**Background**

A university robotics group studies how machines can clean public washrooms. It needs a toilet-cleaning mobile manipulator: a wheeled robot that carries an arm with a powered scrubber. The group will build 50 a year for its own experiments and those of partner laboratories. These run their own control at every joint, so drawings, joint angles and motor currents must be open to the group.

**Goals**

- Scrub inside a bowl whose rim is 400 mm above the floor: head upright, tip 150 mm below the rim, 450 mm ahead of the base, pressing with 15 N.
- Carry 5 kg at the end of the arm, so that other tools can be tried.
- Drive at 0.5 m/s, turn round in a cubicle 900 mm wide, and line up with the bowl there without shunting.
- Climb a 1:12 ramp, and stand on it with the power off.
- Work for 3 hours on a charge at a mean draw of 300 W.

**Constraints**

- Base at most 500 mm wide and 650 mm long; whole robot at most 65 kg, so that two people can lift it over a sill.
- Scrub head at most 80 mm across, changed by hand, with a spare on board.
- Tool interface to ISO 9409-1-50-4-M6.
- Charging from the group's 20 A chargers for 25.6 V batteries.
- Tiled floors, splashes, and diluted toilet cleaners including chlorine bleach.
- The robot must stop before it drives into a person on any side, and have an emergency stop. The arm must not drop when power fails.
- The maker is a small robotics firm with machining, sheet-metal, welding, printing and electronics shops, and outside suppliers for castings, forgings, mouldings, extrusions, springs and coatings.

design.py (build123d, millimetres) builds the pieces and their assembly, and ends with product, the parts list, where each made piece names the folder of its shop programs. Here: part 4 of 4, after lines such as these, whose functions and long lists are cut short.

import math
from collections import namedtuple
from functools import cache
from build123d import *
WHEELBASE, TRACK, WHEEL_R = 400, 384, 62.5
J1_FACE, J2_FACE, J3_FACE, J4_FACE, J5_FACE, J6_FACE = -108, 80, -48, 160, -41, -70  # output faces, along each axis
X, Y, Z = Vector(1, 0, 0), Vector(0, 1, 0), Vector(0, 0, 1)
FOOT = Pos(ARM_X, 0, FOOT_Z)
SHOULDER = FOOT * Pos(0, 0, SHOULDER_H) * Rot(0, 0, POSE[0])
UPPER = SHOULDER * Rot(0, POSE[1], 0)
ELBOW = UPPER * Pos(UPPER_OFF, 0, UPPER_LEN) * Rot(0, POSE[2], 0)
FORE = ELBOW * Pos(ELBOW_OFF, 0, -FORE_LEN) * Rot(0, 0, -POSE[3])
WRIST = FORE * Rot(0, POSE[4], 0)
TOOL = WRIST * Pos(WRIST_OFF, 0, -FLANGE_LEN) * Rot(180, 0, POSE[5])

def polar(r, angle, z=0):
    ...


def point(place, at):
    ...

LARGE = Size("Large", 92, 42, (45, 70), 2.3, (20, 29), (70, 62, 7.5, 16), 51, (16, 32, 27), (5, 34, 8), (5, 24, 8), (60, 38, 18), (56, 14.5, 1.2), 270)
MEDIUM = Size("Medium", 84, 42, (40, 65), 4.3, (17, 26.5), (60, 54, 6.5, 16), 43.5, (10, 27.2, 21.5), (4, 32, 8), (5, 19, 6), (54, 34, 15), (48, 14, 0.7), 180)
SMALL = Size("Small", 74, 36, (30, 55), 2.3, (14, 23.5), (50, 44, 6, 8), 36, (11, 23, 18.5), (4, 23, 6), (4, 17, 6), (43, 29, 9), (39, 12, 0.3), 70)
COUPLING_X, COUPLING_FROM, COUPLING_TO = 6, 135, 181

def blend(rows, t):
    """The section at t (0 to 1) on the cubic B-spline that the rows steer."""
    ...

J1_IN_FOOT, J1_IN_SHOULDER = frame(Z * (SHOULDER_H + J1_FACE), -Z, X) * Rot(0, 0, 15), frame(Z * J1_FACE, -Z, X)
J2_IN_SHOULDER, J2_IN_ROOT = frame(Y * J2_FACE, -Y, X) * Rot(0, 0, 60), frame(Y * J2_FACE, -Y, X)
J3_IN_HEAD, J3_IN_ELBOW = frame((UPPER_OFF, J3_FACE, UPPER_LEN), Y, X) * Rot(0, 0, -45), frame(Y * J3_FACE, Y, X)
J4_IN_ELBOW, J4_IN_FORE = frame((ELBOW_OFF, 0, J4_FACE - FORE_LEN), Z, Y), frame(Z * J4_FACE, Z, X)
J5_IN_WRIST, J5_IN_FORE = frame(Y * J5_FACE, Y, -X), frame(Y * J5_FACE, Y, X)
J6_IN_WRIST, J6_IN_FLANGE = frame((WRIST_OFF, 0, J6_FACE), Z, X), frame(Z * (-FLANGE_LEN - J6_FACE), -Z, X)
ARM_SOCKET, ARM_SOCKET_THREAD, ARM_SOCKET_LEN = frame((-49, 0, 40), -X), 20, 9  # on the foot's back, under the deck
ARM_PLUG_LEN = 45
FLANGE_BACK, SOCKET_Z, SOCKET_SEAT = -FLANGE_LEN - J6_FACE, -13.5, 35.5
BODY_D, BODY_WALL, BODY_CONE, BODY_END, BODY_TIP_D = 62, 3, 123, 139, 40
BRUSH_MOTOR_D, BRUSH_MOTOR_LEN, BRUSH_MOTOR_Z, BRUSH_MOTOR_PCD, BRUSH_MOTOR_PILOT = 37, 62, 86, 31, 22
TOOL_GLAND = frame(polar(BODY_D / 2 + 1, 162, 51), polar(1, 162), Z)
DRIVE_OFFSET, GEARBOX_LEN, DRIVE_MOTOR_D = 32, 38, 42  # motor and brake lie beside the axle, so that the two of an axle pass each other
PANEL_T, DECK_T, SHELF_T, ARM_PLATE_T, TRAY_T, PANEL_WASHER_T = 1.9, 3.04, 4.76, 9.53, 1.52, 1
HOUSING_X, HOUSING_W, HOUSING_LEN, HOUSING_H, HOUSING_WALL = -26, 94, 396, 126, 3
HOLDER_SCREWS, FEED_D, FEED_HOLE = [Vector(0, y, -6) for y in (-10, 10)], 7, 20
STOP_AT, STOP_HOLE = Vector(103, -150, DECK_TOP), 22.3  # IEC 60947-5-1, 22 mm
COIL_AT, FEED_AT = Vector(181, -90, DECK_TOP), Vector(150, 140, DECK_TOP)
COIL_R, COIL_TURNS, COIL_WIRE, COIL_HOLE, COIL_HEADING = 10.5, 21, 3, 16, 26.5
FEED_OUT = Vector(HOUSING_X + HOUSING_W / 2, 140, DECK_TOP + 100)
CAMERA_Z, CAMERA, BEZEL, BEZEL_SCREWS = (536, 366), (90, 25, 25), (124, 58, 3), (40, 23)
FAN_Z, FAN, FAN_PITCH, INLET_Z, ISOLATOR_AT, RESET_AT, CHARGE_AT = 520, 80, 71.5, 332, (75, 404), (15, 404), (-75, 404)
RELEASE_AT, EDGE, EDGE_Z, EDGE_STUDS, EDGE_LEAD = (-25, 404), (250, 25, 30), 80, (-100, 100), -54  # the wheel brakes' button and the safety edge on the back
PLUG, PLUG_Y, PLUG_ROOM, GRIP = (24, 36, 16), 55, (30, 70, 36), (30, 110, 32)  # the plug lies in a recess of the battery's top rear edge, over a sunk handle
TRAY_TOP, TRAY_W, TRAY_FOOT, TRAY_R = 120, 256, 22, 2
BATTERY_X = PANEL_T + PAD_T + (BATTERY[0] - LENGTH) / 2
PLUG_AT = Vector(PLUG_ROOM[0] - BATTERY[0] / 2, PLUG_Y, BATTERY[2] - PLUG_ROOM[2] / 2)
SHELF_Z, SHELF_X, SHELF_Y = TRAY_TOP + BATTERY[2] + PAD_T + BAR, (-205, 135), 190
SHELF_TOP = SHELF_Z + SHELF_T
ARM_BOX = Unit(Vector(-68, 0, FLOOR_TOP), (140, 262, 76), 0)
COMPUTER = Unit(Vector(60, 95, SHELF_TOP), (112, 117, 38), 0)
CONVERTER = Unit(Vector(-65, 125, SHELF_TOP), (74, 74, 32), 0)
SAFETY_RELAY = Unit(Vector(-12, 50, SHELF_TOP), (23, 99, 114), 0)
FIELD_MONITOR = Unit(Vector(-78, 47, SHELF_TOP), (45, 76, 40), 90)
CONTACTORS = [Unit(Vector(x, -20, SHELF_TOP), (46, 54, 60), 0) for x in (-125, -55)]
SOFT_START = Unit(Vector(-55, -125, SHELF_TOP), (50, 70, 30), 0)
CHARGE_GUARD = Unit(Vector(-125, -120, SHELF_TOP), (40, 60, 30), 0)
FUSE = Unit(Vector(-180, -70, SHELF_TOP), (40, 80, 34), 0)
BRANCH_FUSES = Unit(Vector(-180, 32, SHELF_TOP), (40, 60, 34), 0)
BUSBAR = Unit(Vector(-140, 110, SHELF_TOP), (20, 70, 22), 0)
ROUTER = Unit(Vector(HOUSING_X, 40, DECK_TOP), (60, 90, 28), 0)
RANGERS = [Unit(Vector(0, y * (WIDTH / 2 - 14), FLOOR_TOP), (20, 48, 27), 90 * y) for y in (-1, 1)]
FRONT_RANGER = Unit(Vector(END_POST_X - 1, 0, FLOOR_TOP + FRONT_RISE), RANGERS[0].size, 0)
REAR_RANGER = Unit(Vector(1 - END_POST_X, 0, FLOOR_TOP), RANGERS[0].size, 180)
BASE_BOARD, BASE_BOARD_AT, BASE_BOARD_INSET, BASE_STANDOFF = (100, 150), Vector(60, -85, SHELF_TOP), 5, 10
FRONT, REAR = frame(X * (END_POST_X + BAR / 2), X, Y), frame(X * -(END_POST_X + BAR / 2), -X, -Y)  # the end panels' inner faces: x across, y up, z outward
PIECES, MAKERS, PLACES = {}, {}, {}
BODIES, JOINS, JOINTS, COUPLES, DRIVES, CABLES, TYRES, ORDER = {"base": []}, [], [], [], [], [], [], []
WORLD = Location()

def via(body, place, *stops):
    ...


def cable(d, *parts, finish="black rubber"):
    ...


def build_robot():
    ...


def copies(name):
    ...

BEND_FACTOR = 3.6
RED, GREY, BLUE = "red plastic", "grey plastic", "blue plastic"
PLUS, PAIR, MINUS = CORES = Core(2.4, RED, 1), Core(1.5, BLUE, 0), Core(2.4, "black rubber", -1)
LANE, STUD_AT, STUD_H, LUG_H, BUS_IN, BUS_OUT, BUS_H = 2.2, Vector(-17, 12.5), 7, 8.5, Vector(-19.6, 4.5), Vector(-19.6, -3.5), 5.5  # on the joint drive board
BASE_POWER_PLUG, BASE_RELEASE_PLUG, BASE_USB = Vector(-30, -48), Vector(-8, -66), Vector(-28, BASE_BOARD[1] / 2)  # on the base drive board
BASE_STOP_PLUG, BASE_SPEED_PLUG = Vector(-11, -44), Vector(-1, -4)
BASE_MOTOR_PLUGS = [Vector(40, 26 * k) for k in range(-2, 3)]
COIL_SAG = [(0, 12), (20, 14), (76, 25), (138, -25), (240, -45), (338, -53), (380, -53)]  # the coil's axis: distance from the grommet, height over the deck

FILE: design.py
def laid(body, place, d, *path):
    """The stops of a cable along straight runs, with a bend of BEND_FACTOR diameters in each corner."""
    path = [Vector(p) for p in path]
    stops = [(path[0], path[1] - path[0])]
    for a, corner, b in zip(path, path[1:], path[2:]):
        come, go = (corner - a).normalized(), (b - corner).normalized()
        half, r = math.radians(come.get_angle(go) / 2), BEND_FACTOR * d
        stops += [(corner - come * r * math.tan(half), come), (corner + (go - come).normalized() * r * (1 / math.cos(half) - 1), come + go), (corner + go * r * math.tan(half), go)]
    return via(body, place, *stops, (path[-1], path[-1] - path[-2]))


def wire(d, *path, finish="black rubber"):
    cable(d, laid("base", WORLD, d, *path), finish=finish)


def backward(stops):
    return [[body, at, -way] for body, at, way in stops[::-1]]


def on_board(s, core, plug):
    """A core's end on a drive board: its lug on a stud, or the pair's way up out of its plug."""
    if core.lane:
        return [Vector(STUD_AT.X, core.lane * STUD_AT.Y, s.board_top + LUG_H)]
    return [plug + Z * (s.board_top + BUS_H + rise) for rise in (0, BEND_FACTOR * core.d + 0.1)]


def into_tube(body, place, s, core, plug=BUS_OUT):
    """From a drive board over the output's encoder ring into the cable tube."""
    start, down = on_board(s, core, plug), Vector(2.2, 1.4 * core.lane) if core.lane else Vector(-1, plug.Y / 2)
    return laid(body, place, core.d, *start, down + Z * start[-1].Z, down + Z * (s.board_z - 20))


def over_rim(place, s, core, reach):
    """From a drive board straight out over its rim, to that radius."""
    start = on_board(s, core, BUS_IN)
    return [point(place, at) for at in (*start, (-reach, LANE * core.lane, start[-1].Z))]


def by_notch(place, s, core, plug, *path):
    """From a drive board down through the notch in its rim; the path on is (radius, z) in the cartridge."""
    start, y = on_board(s, core, plug), 1.5 * core.lane or -math.copysign(6.3, plug.Y)
    return [point(place, at) for at in (*start, *[(-r, y, z) for r, z in ((path[0][0], start[-1].Z), *path)])]


def abreast(core, side, *path):
    return [Vector(at) + side * (LANE * core.lane) for at in path]


def coil_point(turns):
    """The lead rises out of the deck straight into the first turn."""
    (run, rise), (ahead, higher), angle = blend(COIL_SAG, turns / COIL_TURNS), blend(COIL_SAG, turns / COIL_TURNS + 0.001), math.tau * turns
    up = polar(rise - higher, COIL_HEADING, ahead - run).normalized()
    return COIL_AT + polar(run, COIL_HEADING, rise) + (polar(1 - math.cos(angle), COIL_HEADING - 90) + up * math.sin(angle)) * COIL_R


def wire_arm():
    for core in CORES:
        d, pin = core.d, point(ARM_SOCKET, Z * -ARM_SOCKET_LEN) - Y * (5 * core.lane) - Z * (2.6 * (core is PAIR))
        runs = [[laid("base", FOOT, d, pin, *[point(J1_IN_FOOT, at) for at in on_board(LARGE, core, BUS_IN)[::-1]])],
                [into_tube("base", FOOT * J1_IN_FOOT, LARGE, core),
                 laid("shoulder", SHOULDER, d, *abreast(core, -X, Z * J1_FACE, (0, 0, -88)), *over_rim(J2_IN_SHOULDER, LARGE, core, 42)[::-1])],
                [into_tube("shoulder", SHOULDER * J2_IN_SHOULDER, LARGE, core),
                 laid("upper arm", UPPER, d, *abreast(core, X, Y * J2_FACE, (0, 102, 0), (10, 102, 68), (COUPLING_X, 70, 92), (COUPLING_X, 30, 96), (COUPLING_X, 0, 120), (COUPLING_X, 0, 205)),
                      *by_notch(J3_IN_HEAD, MEDIUM, core, BUS_IN, (26, 91), (48, 87), (72, 66))[::-1])],
                [into_tube("upper arm", UPPER * J3_IN_HEAD, MEDIUM, core),
                 laid("elbow", ELBOW, d, *abreast(core, -(X + Z).normalized(), Y * J3_FACE, (0, -74, 0), (58, -74, -62)), *over_rim(J4_IN_ELBOW, MEDIUM, core, 52)[::-1])],
                [into_tube("elbow", ELBOW * J4_IN_ELBOW, MEDIUM, core),
                 laid("forearm", FORE, d, *abreast(core, -X, Z * J4_FACE, (0, 0, 143), (0, -30, 140), (0, -58, 100), (0, -66, 45), (0, -58, 25), (0, -58, 0), Y * J5_FACE)),
                 backward(into_tube("wrist", WRIST * J5_IN_WRIST, SMALL, core, BUS_IN))],
                [laid("wrist", WRIST, d, *by_notch(J5_IN_WRIST, SMALL, core, BUS_OUT, (26, 85), (30.5, 77), (30.5, 58)), *by_notch(J6_IN_WRIST, SMALL, core, BUS_IN, (26, 78))[::-1])]]
        for run in runs:
            cable(d, *run, finish=core.finish)
    for lane, finish in ((-1, BLUE), (1, RED)):  # the bus and the fused 24 V to the tool socket
        cable(PAIR.d, into_tube("wrist", WRIST * J6_IN_WRIST, SMALL, PAIR, BUS_OUT + Y * (1.5 * lane)),
              laid("flange", TOOL, PAIR.d, *[Vector(x, lane, z) for x, z in ((0, FLANGE_BACK - 5), (0, SOCKET_Z), (SOCKET_SEAT - 10, SOCKET_Z))]), finish=finish)
    plug, box = point(FOOT * ARM_SOCKET, Z * ARM_PLUG_LEN), port(ARM_BOX, -Y, 5, 0.35)[0]
    wire(8, plug, plug - X * 45, *down_the_side(box.X, -1, plug.Z, box.Z), box)


def port(unit, way, across=0, height=0.5):
    """A point on a unit's side, and one straight out from it."""
    half = unit.size[abs(way.X if unit.turn % 180 else way.Y) > 0.5] / 2
    at = unit.at + way * half + (Y if way.X else X) * across + Z * (height * unit.size[2])
    return at, at + way * 24


def top_port(unit, x=0, y=0):
    return unit.at + (x, y, unit.size[2])


def down_the_side(x, side, top, bottom):
    """Past the shelf's edge, and in over the low rail."""
    return [(x, side * y, z) for y, z in ((SHELF_Y + 11, top), (SHELF_Y + 11, 220), (170, 150), (170, bottom))]


def loop(d, start, end, height, finish="black rubber"):
    """A lead from the top of one unit to the top of another."""
    wire(d, start, (start.X, start.Y, height), (end.X, end.Y, height), end, finish=finish)


def wire_power():
    battery = PLUG_AT + (BATTERY_X - PLUG[0] / 2, 0, TRAY_TOP + PLUG[2] / 2)
    switch, reset, release, socket = (point(REAR, (*at, PANEL_T - behind)) for at, behind in ((ISOLATOR_AT, 45), (RESET_AT, 30), (RELEASE_AT, 30), (CHARGE_AT, 30)))
    plug, freed = (BASE_BOARD_AT + at + Z * (BASE_STANDOFF + 12) for at in (BASE_POWER_PLUG, BASE_RELEASE_PLUG))
    first, second = CONTACTORS
    feed, back = port(ARM_BOX, -Y, -12, 0.35)[0], port(ARM_BOX, Y, -12, 0.35)[0]
    fuse, bar = port(FUSE, -X, 25, 0.4)[0], port(BUSBAR, -X, 0, 0.6)[0]
    wire(5.5, battery - Y * 8, (battery.X, battery.Y - 8, fuse.Z), (battery.X, fuse.Y, fuse.Z), fuse, finish=RED)
    wire(5.5, battery + Y * 8, (battery.X, battery.Y + 8, bar.Z), bar - X * 40, bar)
    wire(5.5, top_port(FUSE, 5, -10), (FUSE.at.X + 5, switch.Y - 5, switch.Z - 4), switch + (0, -5, -4), finish=RED)
    wire(5.5, switch + (0, 4, 4), switch + (40, 4, 4), top_port(first, -10, -15) + Z * 24, top_port(first, -10, -15), finish=RED)
    wire(5.5, port(first, X, -10)[0], port(second, -X, -10)[0], finish=RED)
    wire(5.5, port(second, -Y, 0, 0.3)[0], port(SOFT_START, Y, 0, 0.6)[0], finish=RED)
    wire(5.5, top_port(SOFT_START, -15, -15), top_port(SOFT_START, -15, -15) + Z * 25, *down_the_side(feed.X, -1, top_port(SOFT_START).Z + 25, feed.Z), feed, finish=RED)
    wire(5.5, top_port(BUSBAR, 0, 28), top_port(BUSBAR, 0, 28) + Z * 30, *down_the_side(back.X, 1, top_port(BUSBAR).Z + 30, back.Z), back)
    loop(3.6, top_port(SOFT_START, -10, 20), top_port(BRANCH_FUSES, -8, -20), 422, RED)
    loop(3.6, top_port(BRANCH_FUSES, 12, -20), plug - X * 3.6, 402, RED)
    wire(3.6, top_port(BUSBAR, 0, -28), (BUSBAR.at.X, 82, 410), (-30, -25, 410), (plug.X + 3.6, plug.Y, 410), plug + X * 3.6)
    wire(3, switch + (0, 6, -3), switch + (15, 6, -3), top_port(BRANCH_FUSES, -12, 5) + Z * 22, top_port(BRANCH_FUSES, -12, 5), finish=RED)
    loop(3, top_port(BRANCH_FUSES, 12, 20), top_port(CONVERTER, 0, -25), 385, RED)
    wire(3, port(BUSBAR, X, 0, 0.6)[0], port(BUSBAR, X, 0, 0.6)[0] + X * 28)
    wire(3.6, socket - Y * 4, socket + (66, -4, -8), (socket.X + 66, -60, socket.Z - 8), top_port(CHARGE_GUARD, 0, 15) + Z * 30, top_port(CHARGE_GUARD, 0, 15), finish=RED)
    wire(3.6, port(CHARGE_GUARD, -X, 20)[0], port(CHARGE_GUARD, -X, 20)[0] - X * 15, finish=RED)
    wire(3.6, socket + Y * 4, socket + (40, 4, 0), top_port(BUSBAR) + Z * 50, top_port(BUSBAR))
    loop(4, top_port(CONVERTER, 15, -28), top_port(SAFETY_RELAY, 0, 40), 466, GREY)
    loop(4, top_port(second, 5, 10), top_port(SAFETY_RELAY, 0, -42), 462, GREY)
    loop(4, top_port(first, -10, 15), top_port(SAFETY_RELAY, 0, -33), 478, GREY)
    loop(3, top_port(CHARGE_GUARD, -10, -15), top_port(SAFETY_RELAY, 0, -24), 492, GREY)
    wire(4.5, STOP_AT - Z * 42, STOP_AT - Z * 75, top_port(SAFETY_RELAY, 0, -12) + Z * 54, top_port(SAFETY_RELAY, 0, -12), finish="yellow plastic")
    for y in (-4, 4):
        wire(2, reset + Y * y, reset + (30, y, 0), (-150, 10 + y, 485), top_port(SAFETY_RELAY, 0, 5 + y) + Z * 42, top_port(SAFETY_RELAY, 0, 5 + y), finish=BLUE)
    wire(2.4, release + Y * 4, (BRANCH_FUSES.at.X + 12, release.Y + 4, release.Z), top_port(BRANCH_FUSES, 12, release.Y + 4 - BRANCH_FUSES.at.Y), finish=RED)
    wire(2.4, release - Y * 4, release + (30, -4, 0), (-150, 15, 417), (freed.X, freed.Y, 417), freed, finish=RED)
    wire(4, port(CONVERTER, X, 0, 0.6)[0], port(COMPUTER, -X, CONVERTER.at.Y - COMPUTER.at.Y)[0])
    fan, outlet = point(REAR, (0, FAN_Z, -7)) + Y * (FAN / 2), top_port(CONVERTER, 0, 20)
    wire(3, outlet, (outlet.X, outlet.Y, FAN_Z), (-200, outlet.Y, FAN_Z), (fan.X, 80, FAN_Z), fan)
    edge, relay = point(REAR, (EDGE_LEAD, EDGE_Z, PANEL_T - 5)), top_port(SAFETY_RELAY, 0, 25)
    wire(3, edge, edge + X * 14, (edge.X + 14, edge.Y, 50), *under_tray(edge.Y, 50, -5, 1, 475), (relay.X, relay.Y, 475), relay, finish="yellow plastic")


def wire_safety():
    """Each brake feed goes to a contact of the relay and back in one cable. The field monitor takes the range sensors and the wheels' encoders, and trips the relay."""
    stop, speed = (BASE_BOARD_AT + at + Z * (BASE_STANDOFF + height) for at, height in ((BASE_STOP_PLUG, 12), (BASE_SPEED_PLUG, 8)))
    wheels, arm, box = port(SAFETY_RELAY, X, -40)[0], port(SAFETY_RELAY, Y, -6, 0.3)[0], port(ARM_BOX, Y, 5, 0.35)[0]
    wire(4, wheels, (stop.X, wheels.Y, wheels.Z), (stop.X, stop.Y, wheels.Z), stop, finish="yellow plastic")
    wire(4, arm, arm + Y * 72, *down_the_side(box.X, 1, arm.Z, box.Z), box, finish="yellow plastic")
    trip, relay = top_port(FIELD_MONITOR, 30), port(SAFETY_RELAY, -X, FIELD_MONITOR.at.Y - SAFETY_RELAY.at.Y, 0.6)[0]
    wire(4, trip, (trip.X, trip.Y, relay.Z), relay, finish="yellow plastic")
    tap, usb, computer, high = top_port(FIELD_MONITOR, 22, -14), top_port(FIELD_MONITOR, 22, 14), top_port(COMPUTER, -40, 15), SHELF_TOP + 68
    wire(4.5, tap, (tap.X, tap.Y, high), (-32, -10, high), (speed.X, speed.Y, high), speed, finish=GREY)
    wire(3.5, usb, usb + Z * 18, (-34, computer.Y, usb.Z + 18), (computer.X, computer.Y, usb.Z + 18), computer)
    front, rear, side = top_port(FRONT_RANGER, 0, 12), port(REAR_RANGER, X, 12)[0], SHELF_Y + 11
    runs = [[rear, rear + X * 29, (rear.X + 29, 42, rear.Z), *under_tray(42, rear.Z, 8, 1, high)],
            [*port(RANGERS[1], -Y, 15), (15, 167, 230), (15, side, 280), (15, side, high)],
            [*port(RANGERS[0], Y, 15), (30, -167, 270), (30, side, 270), (30, side, high)],
            [front, front + Z * 70, (175, 80, 200), (175, 80, high), (0, 160, high)]]
    for k, run in enumerate(runs):
        inlet = top_port(FIELD_MONITOR, 9 * k - 32, 14)
        wire(3, *run, (inlet.X, inlet.Y + 40, high), (inlet.X, inlet.Y, high), inlet)


def under_tray(y, z, x, side, height):
    """From behind the control box over its top to that x, and up the side."""
    gap, back = (top_port(ARM_BOX).Z + TRAY_TOP - TRAY_T) / 2, port(ARM_BOX, -X)[0].X - 30
    return [(back, y, z), (back, y, gap), (x, y, gap), *down_the_side(x, side, height, gap)[::-1]]

def wire_drives():
    plugs, r = [BASE_BOARD_AT + at + Z * (BASE_STANDOFF + 11.5) for at in BASE_MOTOR_PLUGS], DRIVE_MOTOR_D / 2
    inboard, above = under_tray(-16, WHEEL_R + r, -45, -1, plugs[0].Z + 30), under_tray(16, 0, -30, -1, plugs[0].Z + 45)[2:]
    wire(5, *inboard, plugs[0] + Z * 30, plugs[0], finish=GREY)
    wire(5, (math.sqrt(r ** 2 - (above[0][2] - WHEEL_R - DRIVE_OFFSET) ** 2) - WHEELBASE / 2, *above[0][1:]), *above, plugs[1] + Z * 45, plugs[1], finish=GREY)
    for plug, motor, drop in zip(plugs[2:], (Vector(WHEELBASE / 2 - DRIVE_OFFSET, -16, WHEEL_R + r), Vector(WHEELBASE / 2, 16, WHEEL_R + DRIVE_OFFSET + r)), (-75, -59)):
        wire(5, plug, plug + Z * 26, (185, drop, plug.Z + 26), (185, drop, 220), motor + Z * 45, motor, finish=GREY)
    coil = [(coil_point(k / 8), coil_point(k / 8 + 0.001) - coil_point(k / 8)) for k in range(8 * COIL_TURNS + 2)]
    (end, way), gland, case = coil[-1], TOOL * TOOL_GLAND, (BRUSH_MOTOR_D - BODY_D) / 2 - 2
    tail = laid("flange", WORLD, COIL_WIRE, end, end + way.normalized() * 11, point(gland, Z * 27), point(gland, Z * case))
    cable(COIL_WIRE, laid("base", WORLD, COIL_WIRE, plugs[4], plugs[4] + Z * 45, (130, -128, 410), (130, -128, 520), COIL_AT - Z * 35, COIL_AT + Z * 1.5),
          via("base", WORLD, *coil, *[stop[1:] for stop in tail[1:4]]), tail[4:])


def wire_data():
    usb, router = BASE_BOARD_AT + BASE_USB + Z * (BASE_STANDOFF + 4), top_port(ROUTER, 0, 20)
    level, box = port(COMPUTER, X)[0].Z, port(ARM_BOX, Y, 20, 0.6)[0]
    wire(3.5, usb, port(COMPUTER, -Y, BASE_USB.X, 0.37)[0])
    wire(5, port(COMPUTER, Y, 25)[0], (85, 201, level), (85, 201, 250), (box.X, 160, 130), (box.X, 160, box.Z), box, finish=BLUE)
    upper, lower = (point(FRONT, (36, z, PANEL_T + 1 - CAMERA[2])) for z in CAMERA_Z)
    wire(3.5, *port(COMPUTER, X, -35), lower - X * 30, lower)
    wire(3.5, port(COMPUTER, X, 35)[0], (205, 130, level), (205, 130, upper.Z), upper - X * 16, upper)
    inside = laid("base", WORLD, FEED_D, router, (router.X, router.Y, FEED_OUT.Z), (HOUSING_X, FEED_OUT.Y, FEED_OUT.Z), FEED_OUT + X * 2)
    cable(FEED_D, inside, via("base", WORLD, (FEED_OUT + (72, 0, -18), (1, 0, -0.45)), (FEED_AT + Z * 18, -Z), ((FEED_AT.X, FEED_AT.Y, 450), -Z), (top_port(COMPUTER, 50, 45), -Z)))


if __name__ == "__main__":
    build_robot()
    assembly = Compound(children=[
        *copies("Large gear housing"),  # Large gear housing
        *copies("Large clamp ring"),  # Large clamp ring
        *copies("Large output flange"),  # Large output flange
        *copies("Large clamp plate"),  # Large clamp plate
        *copies("Large motor housing"),  # Large motor housing
        *copies("Large brake seat"),  # Large brake seat
        *copies("Large rotor shaft"),  # Large rotor shaft
        *copies("Large cable tube"),  # Large cable tube
        *copies("Large circular spline"),  # Large circular spline
        *copies("Large flexspline"),  # Large flexspline
        *copies("Large wave generator"),  # Large wave generator
        *copies("Large output bearing inner ring"),  # Large output bearing inner ring
        *copies("Large output bearing outer ring"),  # Large output bearing outer ring
        *copies("Large output seal"),  # Large output seal
        *copies("Large race shim"),  # Large race shim
        *copies("Large stator"),  # Large stator
        *copies("Large rotor magnet"),  # Large rotor magnet
        *copies("Large brake"),  # Large brake
        *copies("Large brake hub"),  # Large brake hub
        *copies("Large standoff"),  # Large standoff
        *copies("Medium gear housing"),  # Medium gear housing
        *copies("Medium clamp ring"),  # Medium clamp ring
        *copies("Medium output flange"),  # Medium output flange
        *copies("Medium clamp plate"),  # Medium clamp plate
        *copies("Medium motor housing"),  # Medium motor housing
        *copies("Medium brake seat"),  # Medium brake seat
        *copies("Medium rotor shaft"),  # Medium rotor shaft
        *copies("Medium cable tube"),  # Medium cable tube
        *copies("Medium circular spline"),  # Medium circular spline
        *copies("Medium flexspline"),  # Medium flexspline
        *copies("Medium wave generator"),  # Medium wave generator
        *copies("Medium output bearing inner ring"),  # Medium output bearing inner ring
        *copies("Medium output bearing outer ring"),  # Medium output bearing outer ring
        *copies("Medium output seal"),  # Medium output seal
        *copies("Medium race shim"),  # Medium race shim
        *copies("Medium stator"),  # Medium stator
        *copies("Medium rotor magnet"),  # Medium rotor magnet
        *copies("Medium brake"),  # Medium brake
        *copies("Medium brake hub"),  # Medium brake hub
        *copies("Medium standoff"),  # Medium standoff
        *copies("Small gear housing"),  # Small gear housing
        *copies("Small clamp ring"),  # Small clamp ring
        *copies("Small output flange"),  # Small output flange
        *copies("Small clamp plate"),  # Small clamp plate
        *copies("Small motor housing"),  # Small motor housing
        *copies("Small brake seat"),  # Small brake seat
        *copies("Small rotor shaft"),  # Small rotor shaft
        *copies("Small cable tube"),  # Small cable tube
        *copies("Small circular spline"),  # Small circular spline
        *copies("Small flexspline"),  # Small flexspline
        *copies("Small wave generator"),  # Small wave generator
        *copies("Small output bearing inner ring"),  # Small output bearing inner ring
        *copies("Small output bearing outer ring"),  # Small output bearing outer ring
        *copies("Small output seal"),  # Small output seal
        *copies("Small race shim"),  # Small race shim
        *copies("Small stator"),  # Small stator
        *copies("Small rotor magnet"),  # Small rotor magnet
        *copies("Small brake"),  # Small brake
        *copies("Small brake hub"),  # Small brake hub
        *copies("Small standoff"),  # Small standoff
        *copies("Rotor bearing inner ring"),  # Rotor bearing inner ring
        *copies("Rotor bearing outer ring"),  # Rotor bearing outer ring
        *copies("Tube bearing inner ring"),  # Tube bearing inner ring
        *copies("Tube bearing outer ring"),  # Tube bearing outer ring
        *copies("Input seal"),  # Input seal
        *copies("Rotor shim"),  # Rotor shim
        *copies("Motor encoder ring"),  # Motor encoder ring
        *copies("Output encoder ring"),  # Output encoder ring
        *copies("Lead grommet"),  # Lead grommet
        *copies("Thermal pad"),  # Thermal pad
        *copies("Harness grommet"),  # Harness grommet
        *copies("Dowel 3x8"),  # Dowel 3x8
        *copies("Spring pin 3x8"),  # Spring pin 3x8
        *copies("Spring pin 3x10"),  # Spring pin 3x10
        *copies("Dowel 6x12"),  # Dowel 6x12
        *copies("Joint drive board"),  # Joint drive board
        *copies("Arm foot"),  # Arm foot
        *copies("Upper arm head"),  # Upper arm head
        *copies("Shoulder link"),  # Shoulder link
        *copies("Upper arm root"),  # Upper arm root
        *copies("Elbow link"),  # Elbow link
        *copies("Forearm link"),  # Forearm link
        *copies("Wrist link"),  # Wrist link
        *copies("Shoulder cover"),  # Shoulder cover
        *copies("Upper arm cover"),  # Upper arm cover
        *copies("Elbow motor cap"),  # Elbow motor cap
        *copies("Elbow cover"),  # Elbow cover
        *copies("Forearm cover"),  # Forearm cover
        *copies("Forearm side cover"),  # Forearm side cover
        *copies("Wrist side cap"),  # Wrist side cap
        *copies("Wrist top cap"),  # Wrist top cap
        *copies("Hatch gasket 32"),  # Hatch gasket 32
        *copies("Hatch gasket 40"),  # Hatch gasket 40
        *copies("Hatch gasket 44"),  # Hatch gasket 44
        *copies("Hatch gasket 58"),  # Hatch gasket 58
        *copies("Hatch gasket 64"),  # Hatch gasket 64
        *copies("Shoulder seam"),  # Shoulder seam
        *copies("Sealing washer M2.5"),  # Sealing washer M2.5
        *copies("Upper arm coupling"),  # Upper arm coupling
        *copies("Tool flange"),  # Tool flange
        *copies("Tool socket"),  # Tool socket
        *copies("Arm socket"),  # Arm socket
        *copies("Arm plug"),  # Arm plug
        *copies("Tool adapter"),  # Tool adapter
        *copies("Tool body"),  # Tool body
        *copies("Spindle housing"),  # Spindle housing
        *copies("Brush spindle"),  # Brush spindle
        *copies("Spindle collar"),  # Spindle collar
        *copies("Sponge carrier"),  # Sponge carrier
        *copies("Sponge"),  # Sponge
        *copies("Brush gearmotor"),  # Brush gearmotor
        *copies("Brush gearmotor shaft"),  # Brush gearmotor shaft
        *copies("Spindle bearing inner ring"),  # Spindle bearing inner ring
        *copies("Spindle bearing outer ring"),  # Spindle bearing outer ring
        *copies("Spindle seal"),  # Spindle seal
        *copies("Nose gasket"),  # Nose gasket
        *copies("Tool gland"),  # Tool gland
        *copies("Tool gland nut"),  # Tool gland nut
        *copies("Body O-ring"),  # Body O-ring
        *copies("Bonded washer M3"),  # Bonded washer M3
        *copies("Bonded washer M6"),  # Bonded washer M6
        *copies("Left wheel plate"),  # Left wheel plate
        *copies("Left wheel guard"),  # Left wheel guard
        *copies("Right wheel plate"),  # Right wheel plate
        *copies("Right wheel guard"),  # Right wheel guard
        *copies("Roller tread"),  # Roller tread
        *copies("Roller core"),  # Roller core
        *copies("Roller sleeve"),  # Roller sleeve
        *copies("Wheel hub"),  # Wheel hub
        *copies("Hub trim"),  # Hub trim
        *copies("Axle"),  # Axle
        *copies("Bearing block"),  # Bearing block
        *copies("Motor bracket"),  # Motor bracket
        *copies("Axle bearing inner ring"),  # Axle bearing inner ring
        *copies("Axle bearing outer ring"),  # Axle bearing outer ring
        *copies("Axle key"),  # Axle key
        *copies("Axle clip"),  # Axle clip
        *copies("Axle washer"),  # Axle washer
        *copies("Shaft coupling"),  # Shaft coupling
        *copies("Wheel gearmotor"),  # Wheel gearmotor
        *copies("Wheel gearmotor shaft"),  # Wheel gearmotor shaft
        *copies("Floor plate"),  # Floor plate
        *copies("Arm plate"),  # Arm plate
        *copies("Shelf"),  # Shelf
        *copies("Deck"),  # Deck
        *copies("Side panel"),  # Side panel
        *copies("Front panel"),  # Front panel
        *copies("Rear panel"),  # Rear panel
        *copies("Left side post"),  # Left side post
        *copies("Right side post"),  # Right side post
        *copies("End post"),  # End post
        *copies("Low rail"),  # Low rail
        *copies("Shelf rail"),  # Shelf rail
        *copies("Arm rail"),  # Arm rail
        *copies("End rail"),  # End rail
        *copies("Top rail"),  # Top rail
        *copies("Tray rail"),  # Tray rail
        *copies("Battery tray"),  # Battery tray
        *copies("Battery guide"),  # Battery guide
        *copies("Battery door"),  # Battery door
        *copies("Foot collar"),  # Foot collar
        *copies("Housing wall"),  # Housing wall
        *copies("Housing lid"),  # Housing lid
        *copies("Housing foot"),  # Housing foot
        *copies("Lower holder"),  # Lower holder
        *copies("Upper holder"),  # Upper holder
        *copies("Camera bezel"),  # Camera bezel
        *copies("Sensor riser"),  # Sensor riser
        *copies("Fan hood"),  # Fan hood
        *copies("Inlet hood"),  # Inlet hood
        *copies("Base drive board"),  # Base drive board
        *copies("Slot nut"),  # Slot nut
        *copies("Washer M5"),  # Washer M5
        *copies("Clinch nut M4"),  # Clinch nut M4
        *copies("Insert M4"),  # Insert M4
        *copies("Lock nut M3"),  # Lock nut M3
        *copies("Lock nut M4"),  # Lock nut M4
        *copies("Lock nut M5"),  # Lock nut M5
        *copies("Base standoff"),  # Base standoff
        *copies("Battery"),  # Battery
        *copies("Battery plug"),  # Battery plug
        *copies("Safety edge"),  # Safety edge
        *copies("Battery pad"),  # Battery pad
        *copies("Arm control box"),  # Arm control box
        *copies("Computer"),  # Computer
        *copies("Converter"),  # Converter
        *copies("Safety relay"),  # Safety relay
        *copies("Field monitor"),  # Field monitor
        *copies("Contactor"),  # Contactor
        *copies("Soft start"),  # Soft start
        *copies("Charge guard"),  # Charge guard
        *copies("Main fuse"),  # Main fuse
        *copies("Branch fuses"),  # Branch fuses
        *copies("Return busbar"),  # Return busbar
        *copies("Radio router"),  # Radio router
        *copies("Range sensor"),  # Range sensor
        *copies("Depth camera"),  # Depth camera
        *copies("Emergency stop body"),  # Emergency stop body
        *copies("Emergency stop button"),  # Emergency stop button
        *copies("Reset button"),  # Reset button
        *copies("Brake release button"),  # Brake release button
        *copies("Main switch"),  # Main switch
        *copies("Charge socket"),  # Charge socket
        *copies("Panel nut"),  # Panel nut
        *copies("Deck grommet"),  # Deck grommet
        *copies("Feed grommet"),  # Feed grommet
        *copies("Fan"),  # Fan
        *copies("Lifting loop"),  # Lifting loop
        *copies("Button screw M4x8 with nylon patch"),  # Button screw M4x8 with nylon patch
        *copies("Cap screw M5x10 with thread lock"),  # Cap screw M5x10 with thread lock
        *copies("Cap screw M6x16 with thread lock"),  # Cap screw M6x16 with thread lock
        *copies("Set screw M4x6 with thread lock"),  # Set screw M4x6 with thread lock
        *copies("Button screw M4x30 with nylon patch"),  # Button screw M4x30 with nylon patch
        *copies("Cap screw M5x16 with thread lock"),  # Cap screw M5x16 with thread lock
        *copies("Cap screw M5x25 with thread lock"),  # Cap screw M5x25 with thread lock
        *copies("Cap screw M5x12 with thread lock"),  # Cap screw M5x12 with thread lock
        *copies("Cap screw M5x8 with thread lock"),  # Cap screw M5x8 with thread lock
        *copies("Button screw M5x6 with nylon patch"),  # Button screw M5x6 with nylon patch
        *copies("Button screw M3x6"),  # Button screw M3x6
        *copies("Cap screw M6x18 with thread lock"),  # Cap screw M6x18 with thread lock
        *copies("Cap screw M2.5x8 with thread lock"),  # Cap screw M2.5x8 with thread lock
        *copies("Cap screw M3x16 with thread lock"),  # Cap screw M3x16 with thread lock
        *copies("Cap screw M5x14 with thread lock"),  # Cap screw M5x14 with thread lock
        *copies("Countersunk screw M3x10 with thread lock"),  # Countersunk screw M3x10 with thread lock
        *copies("Set screw M2x3 with thread lock"),  # Set screw M2x3 with thread lock
        *copies("Cap screw M2.5x6 with thread lock"),  # Cap screw M2.5x6 with thread lock
        *copies("Cap screw M4x45 with thread lock"),  # Cap screw M4x45 with thread lock
        *copies("Button screw M4x12"),  # Button screw M4x12
        *copies("Button screw M3x12"),  # Button screw M3x12
        *copies("Button screw M5x35 with nylon patch"),  # Button screw M5x35 with nylon patch
        *copies("Button screw M5x12 with nylon patch"),  # Button screw M5x12 with nylon patch
        *copies("Cap screw M4x50 with thread lock"),  # Cap screw M4x50 with thread lock
        *copies("Countersunk screw M5x16 with thread lock"),  # Countersunk screw M5x16 with thread lock
        *copies("Cap screw M4x14 with thread lock"),  # Cap screw M4x14 with thread lock
        *copies("Cap screw M4x40 with thread lock"),  # Cap screw M4x40 with thread lock
        *copies("Cap screw M3x20 with thread lock"),  # Cap screw M3x20 with thread lock
        *copies("Set screw M3x6 with thread lock"),  # Set screw M3x6 with thread lock
        *copies("Button screw M3x10 with nylon patch"),  # Button screw M3x10 with nylon patch
        *copies("Tapping screw 3.5x9.5"),  # Tapping screw 3.5x9.5
        *copies("Button screw M3x10"),  # Button screw M3x10
        *copies("Button screw M4x25"),  # Button screw M4x25
        *copies("Button screw M5x8 with nylon patch"),  # Button screw M5x8 with nylon patch
        *copies("Button screw M5x10 with nylon patch"),  # Button screw M5x10 with nylon patch
        *copies("Button screw M4x12 with nylon patch"),  # Button screw M4x12 with nylon patch
        *copies("Cap screw M3x50"),  # Cap screw M3x50
    ])

    product = {
        "name": "Toilet-cleaning mobile manipulator robot",
        "yearly": 50,
        "pieces": PIECES,
        "bodies": BODIES,
        "joins": JOINS,
        # The ranges are the arm's own. Its controller keeps it clear of itself and the cabinet and, while the scrubber is on, the tool within the coiled lead's stretch
        "joints": JOINTS,
        "couples": COUPLES,
        "drives": DRIVES,
        # The arm's rating, of which the scrubber is a part. It asks J2's rated torque 650 mm from that axis. At full stretch it asks 73 N m, which the motor holds
        # with 0.73 of its 0.86 N m, but lifts only for as long as the drive's heat model allows.
        # The base speeds up and slows down at 1 m/s2 at most, and only creeps while the arm reaches past the cabinet; the wheel brakes slip before it would tip with the arm drawn in.
        # Not every joint can use its 180 deg/s: the control box's safely limited speed, locked by password, holds tool point and elbow to 0.5 m/s (37 deg/s at full stretch)
        # with every tool. A brake stop then rocks the base by about 1 degree at most, of the 9 at which it would go over.
        # The field monitor stops the robot when something stands within 450 mm of a side and any wheel runs faster than the creep of 0.1 m/s. With 0.15 s of delay it stops in 190 mm
        # from 0.59 m/s. The computer slows to the creep before that; from there, with 0.3 J, the safety edge stops it in 8 mm, before a splash hood, the main switch or a wheel touches.
        "tools": [{"on": "Tool flange-1", "at": TOOL.position, "payload_kg": 5}],
        # On its mecanum wheels it also runs sideways and turns on the spot
        "rolls": {"along": [1, 0, 0], "wheels": TYRES},
        # Rails:
        #   25.6 V, 40 A: battery, its plug, main fuse, main switch; it feeds the contactors and, by the 10 A fuse, converter, safety relay, field monitor and brake release button.
        #   Charging, 20 A, by leads of 4 mm2 and a 30 A fuse: socket, charge guard (its diode keeps the socket dead, and its contact holds the safety relay off while a charger is in), main fuse.
        #   25.6 V switched, 36 A: two contactors in series and the soft start; it feeds the arm control box (20 A peak, limited by the box) and, by the 20 A fuse, the base drive board (16 A peak).
        #   Brake feeds, 25.6 V: 1.3 A from the control box (2 A fuse) and 0.5 A from the base drive board (1 A fuse), each through a contact of the safety relay. No motor can feed them.
        #   12 V, 10 A: converter; it feeds computer and fan, which stay on when the robot is stopped. All returns meet on the busbar.
        # Loads:
        #   J1 to J6: stator, brake and both encoders on the joint's own drive board. The harness (24 V, brake feed, RS-485) runs from the socket on the foot through the cable tubes,
        #     from board to board; the lugs that come and go share one stud, so no board carries the next one's current. J6's board feeds the tool socket by a 2 A fuse.
        #   Four wheel gearmotors with brakes and encoders: channels 1 to 4 of the base drive board, an eight-core cable each.
        #   Brush gearmotor: channel 5, by the coiled lead.
        #   Four range sensors, and the wheel encoders from the base drive board's tap: the field monitor, a cable each.
        #   Depth cameras, field monitor, router and base drive board: the computer, by USB. Control box: the computer, by Ethernet.
        #   Stop button, rear safety edge and field monitor: to the safety relay, which drops both contactors and opens both brake feeds, and resets only if the mirror contacts show the contactors open.
        #     All drives lose power and all ten brakes close. While the release button is held the wheels are free, and the robot can be pushed clear with its arm.
        # Each harness length is 150 mm longer than its way, so that it is screwed on before its cartridge goes in; that slack, the lugs and the ties are left out
        "cables": CABLES,
        "order": ORDER,
        "show": [
            {"move": {"J2": -8, "J3": -6, "J5": 14}, "seconds": 0.8},
            {"move": {"roll": 80, "J1": -18, "J2": -14, "J3": 6, "J5": 8}, "seconds": 1},
            {"move": {"J2": -6, "J3": 14, "J5": -8, "brush": 720}, "seconds": 0.8},
            {"move": {"J1": -36, "J2": 0, "J3": 0, "J4": 20, "J5": 0, "J6": -35, "brush": 2160}, "seconds": 1},
            {"move": {"J1": -18, "J2": 16, "J3": -24, "J4": 0, "J5": 20, "J6": 0, "brush": 3600}, "seconds": 1},
            {"move": {"J1": 0, "J2": 0, "J3": 0, "J4": -20, "J5": 0, "J6": 25, "brush": 5040}, "seconds": 1},
            {"move": {"roll": 0, "J4": 0, "J6": 0, "brush": 5760}, "seconds": 0.8},
        ],
        "spec": {"grams": 52000, "volts": 25.6, "watts": 300, "run_hours": 3},
    }
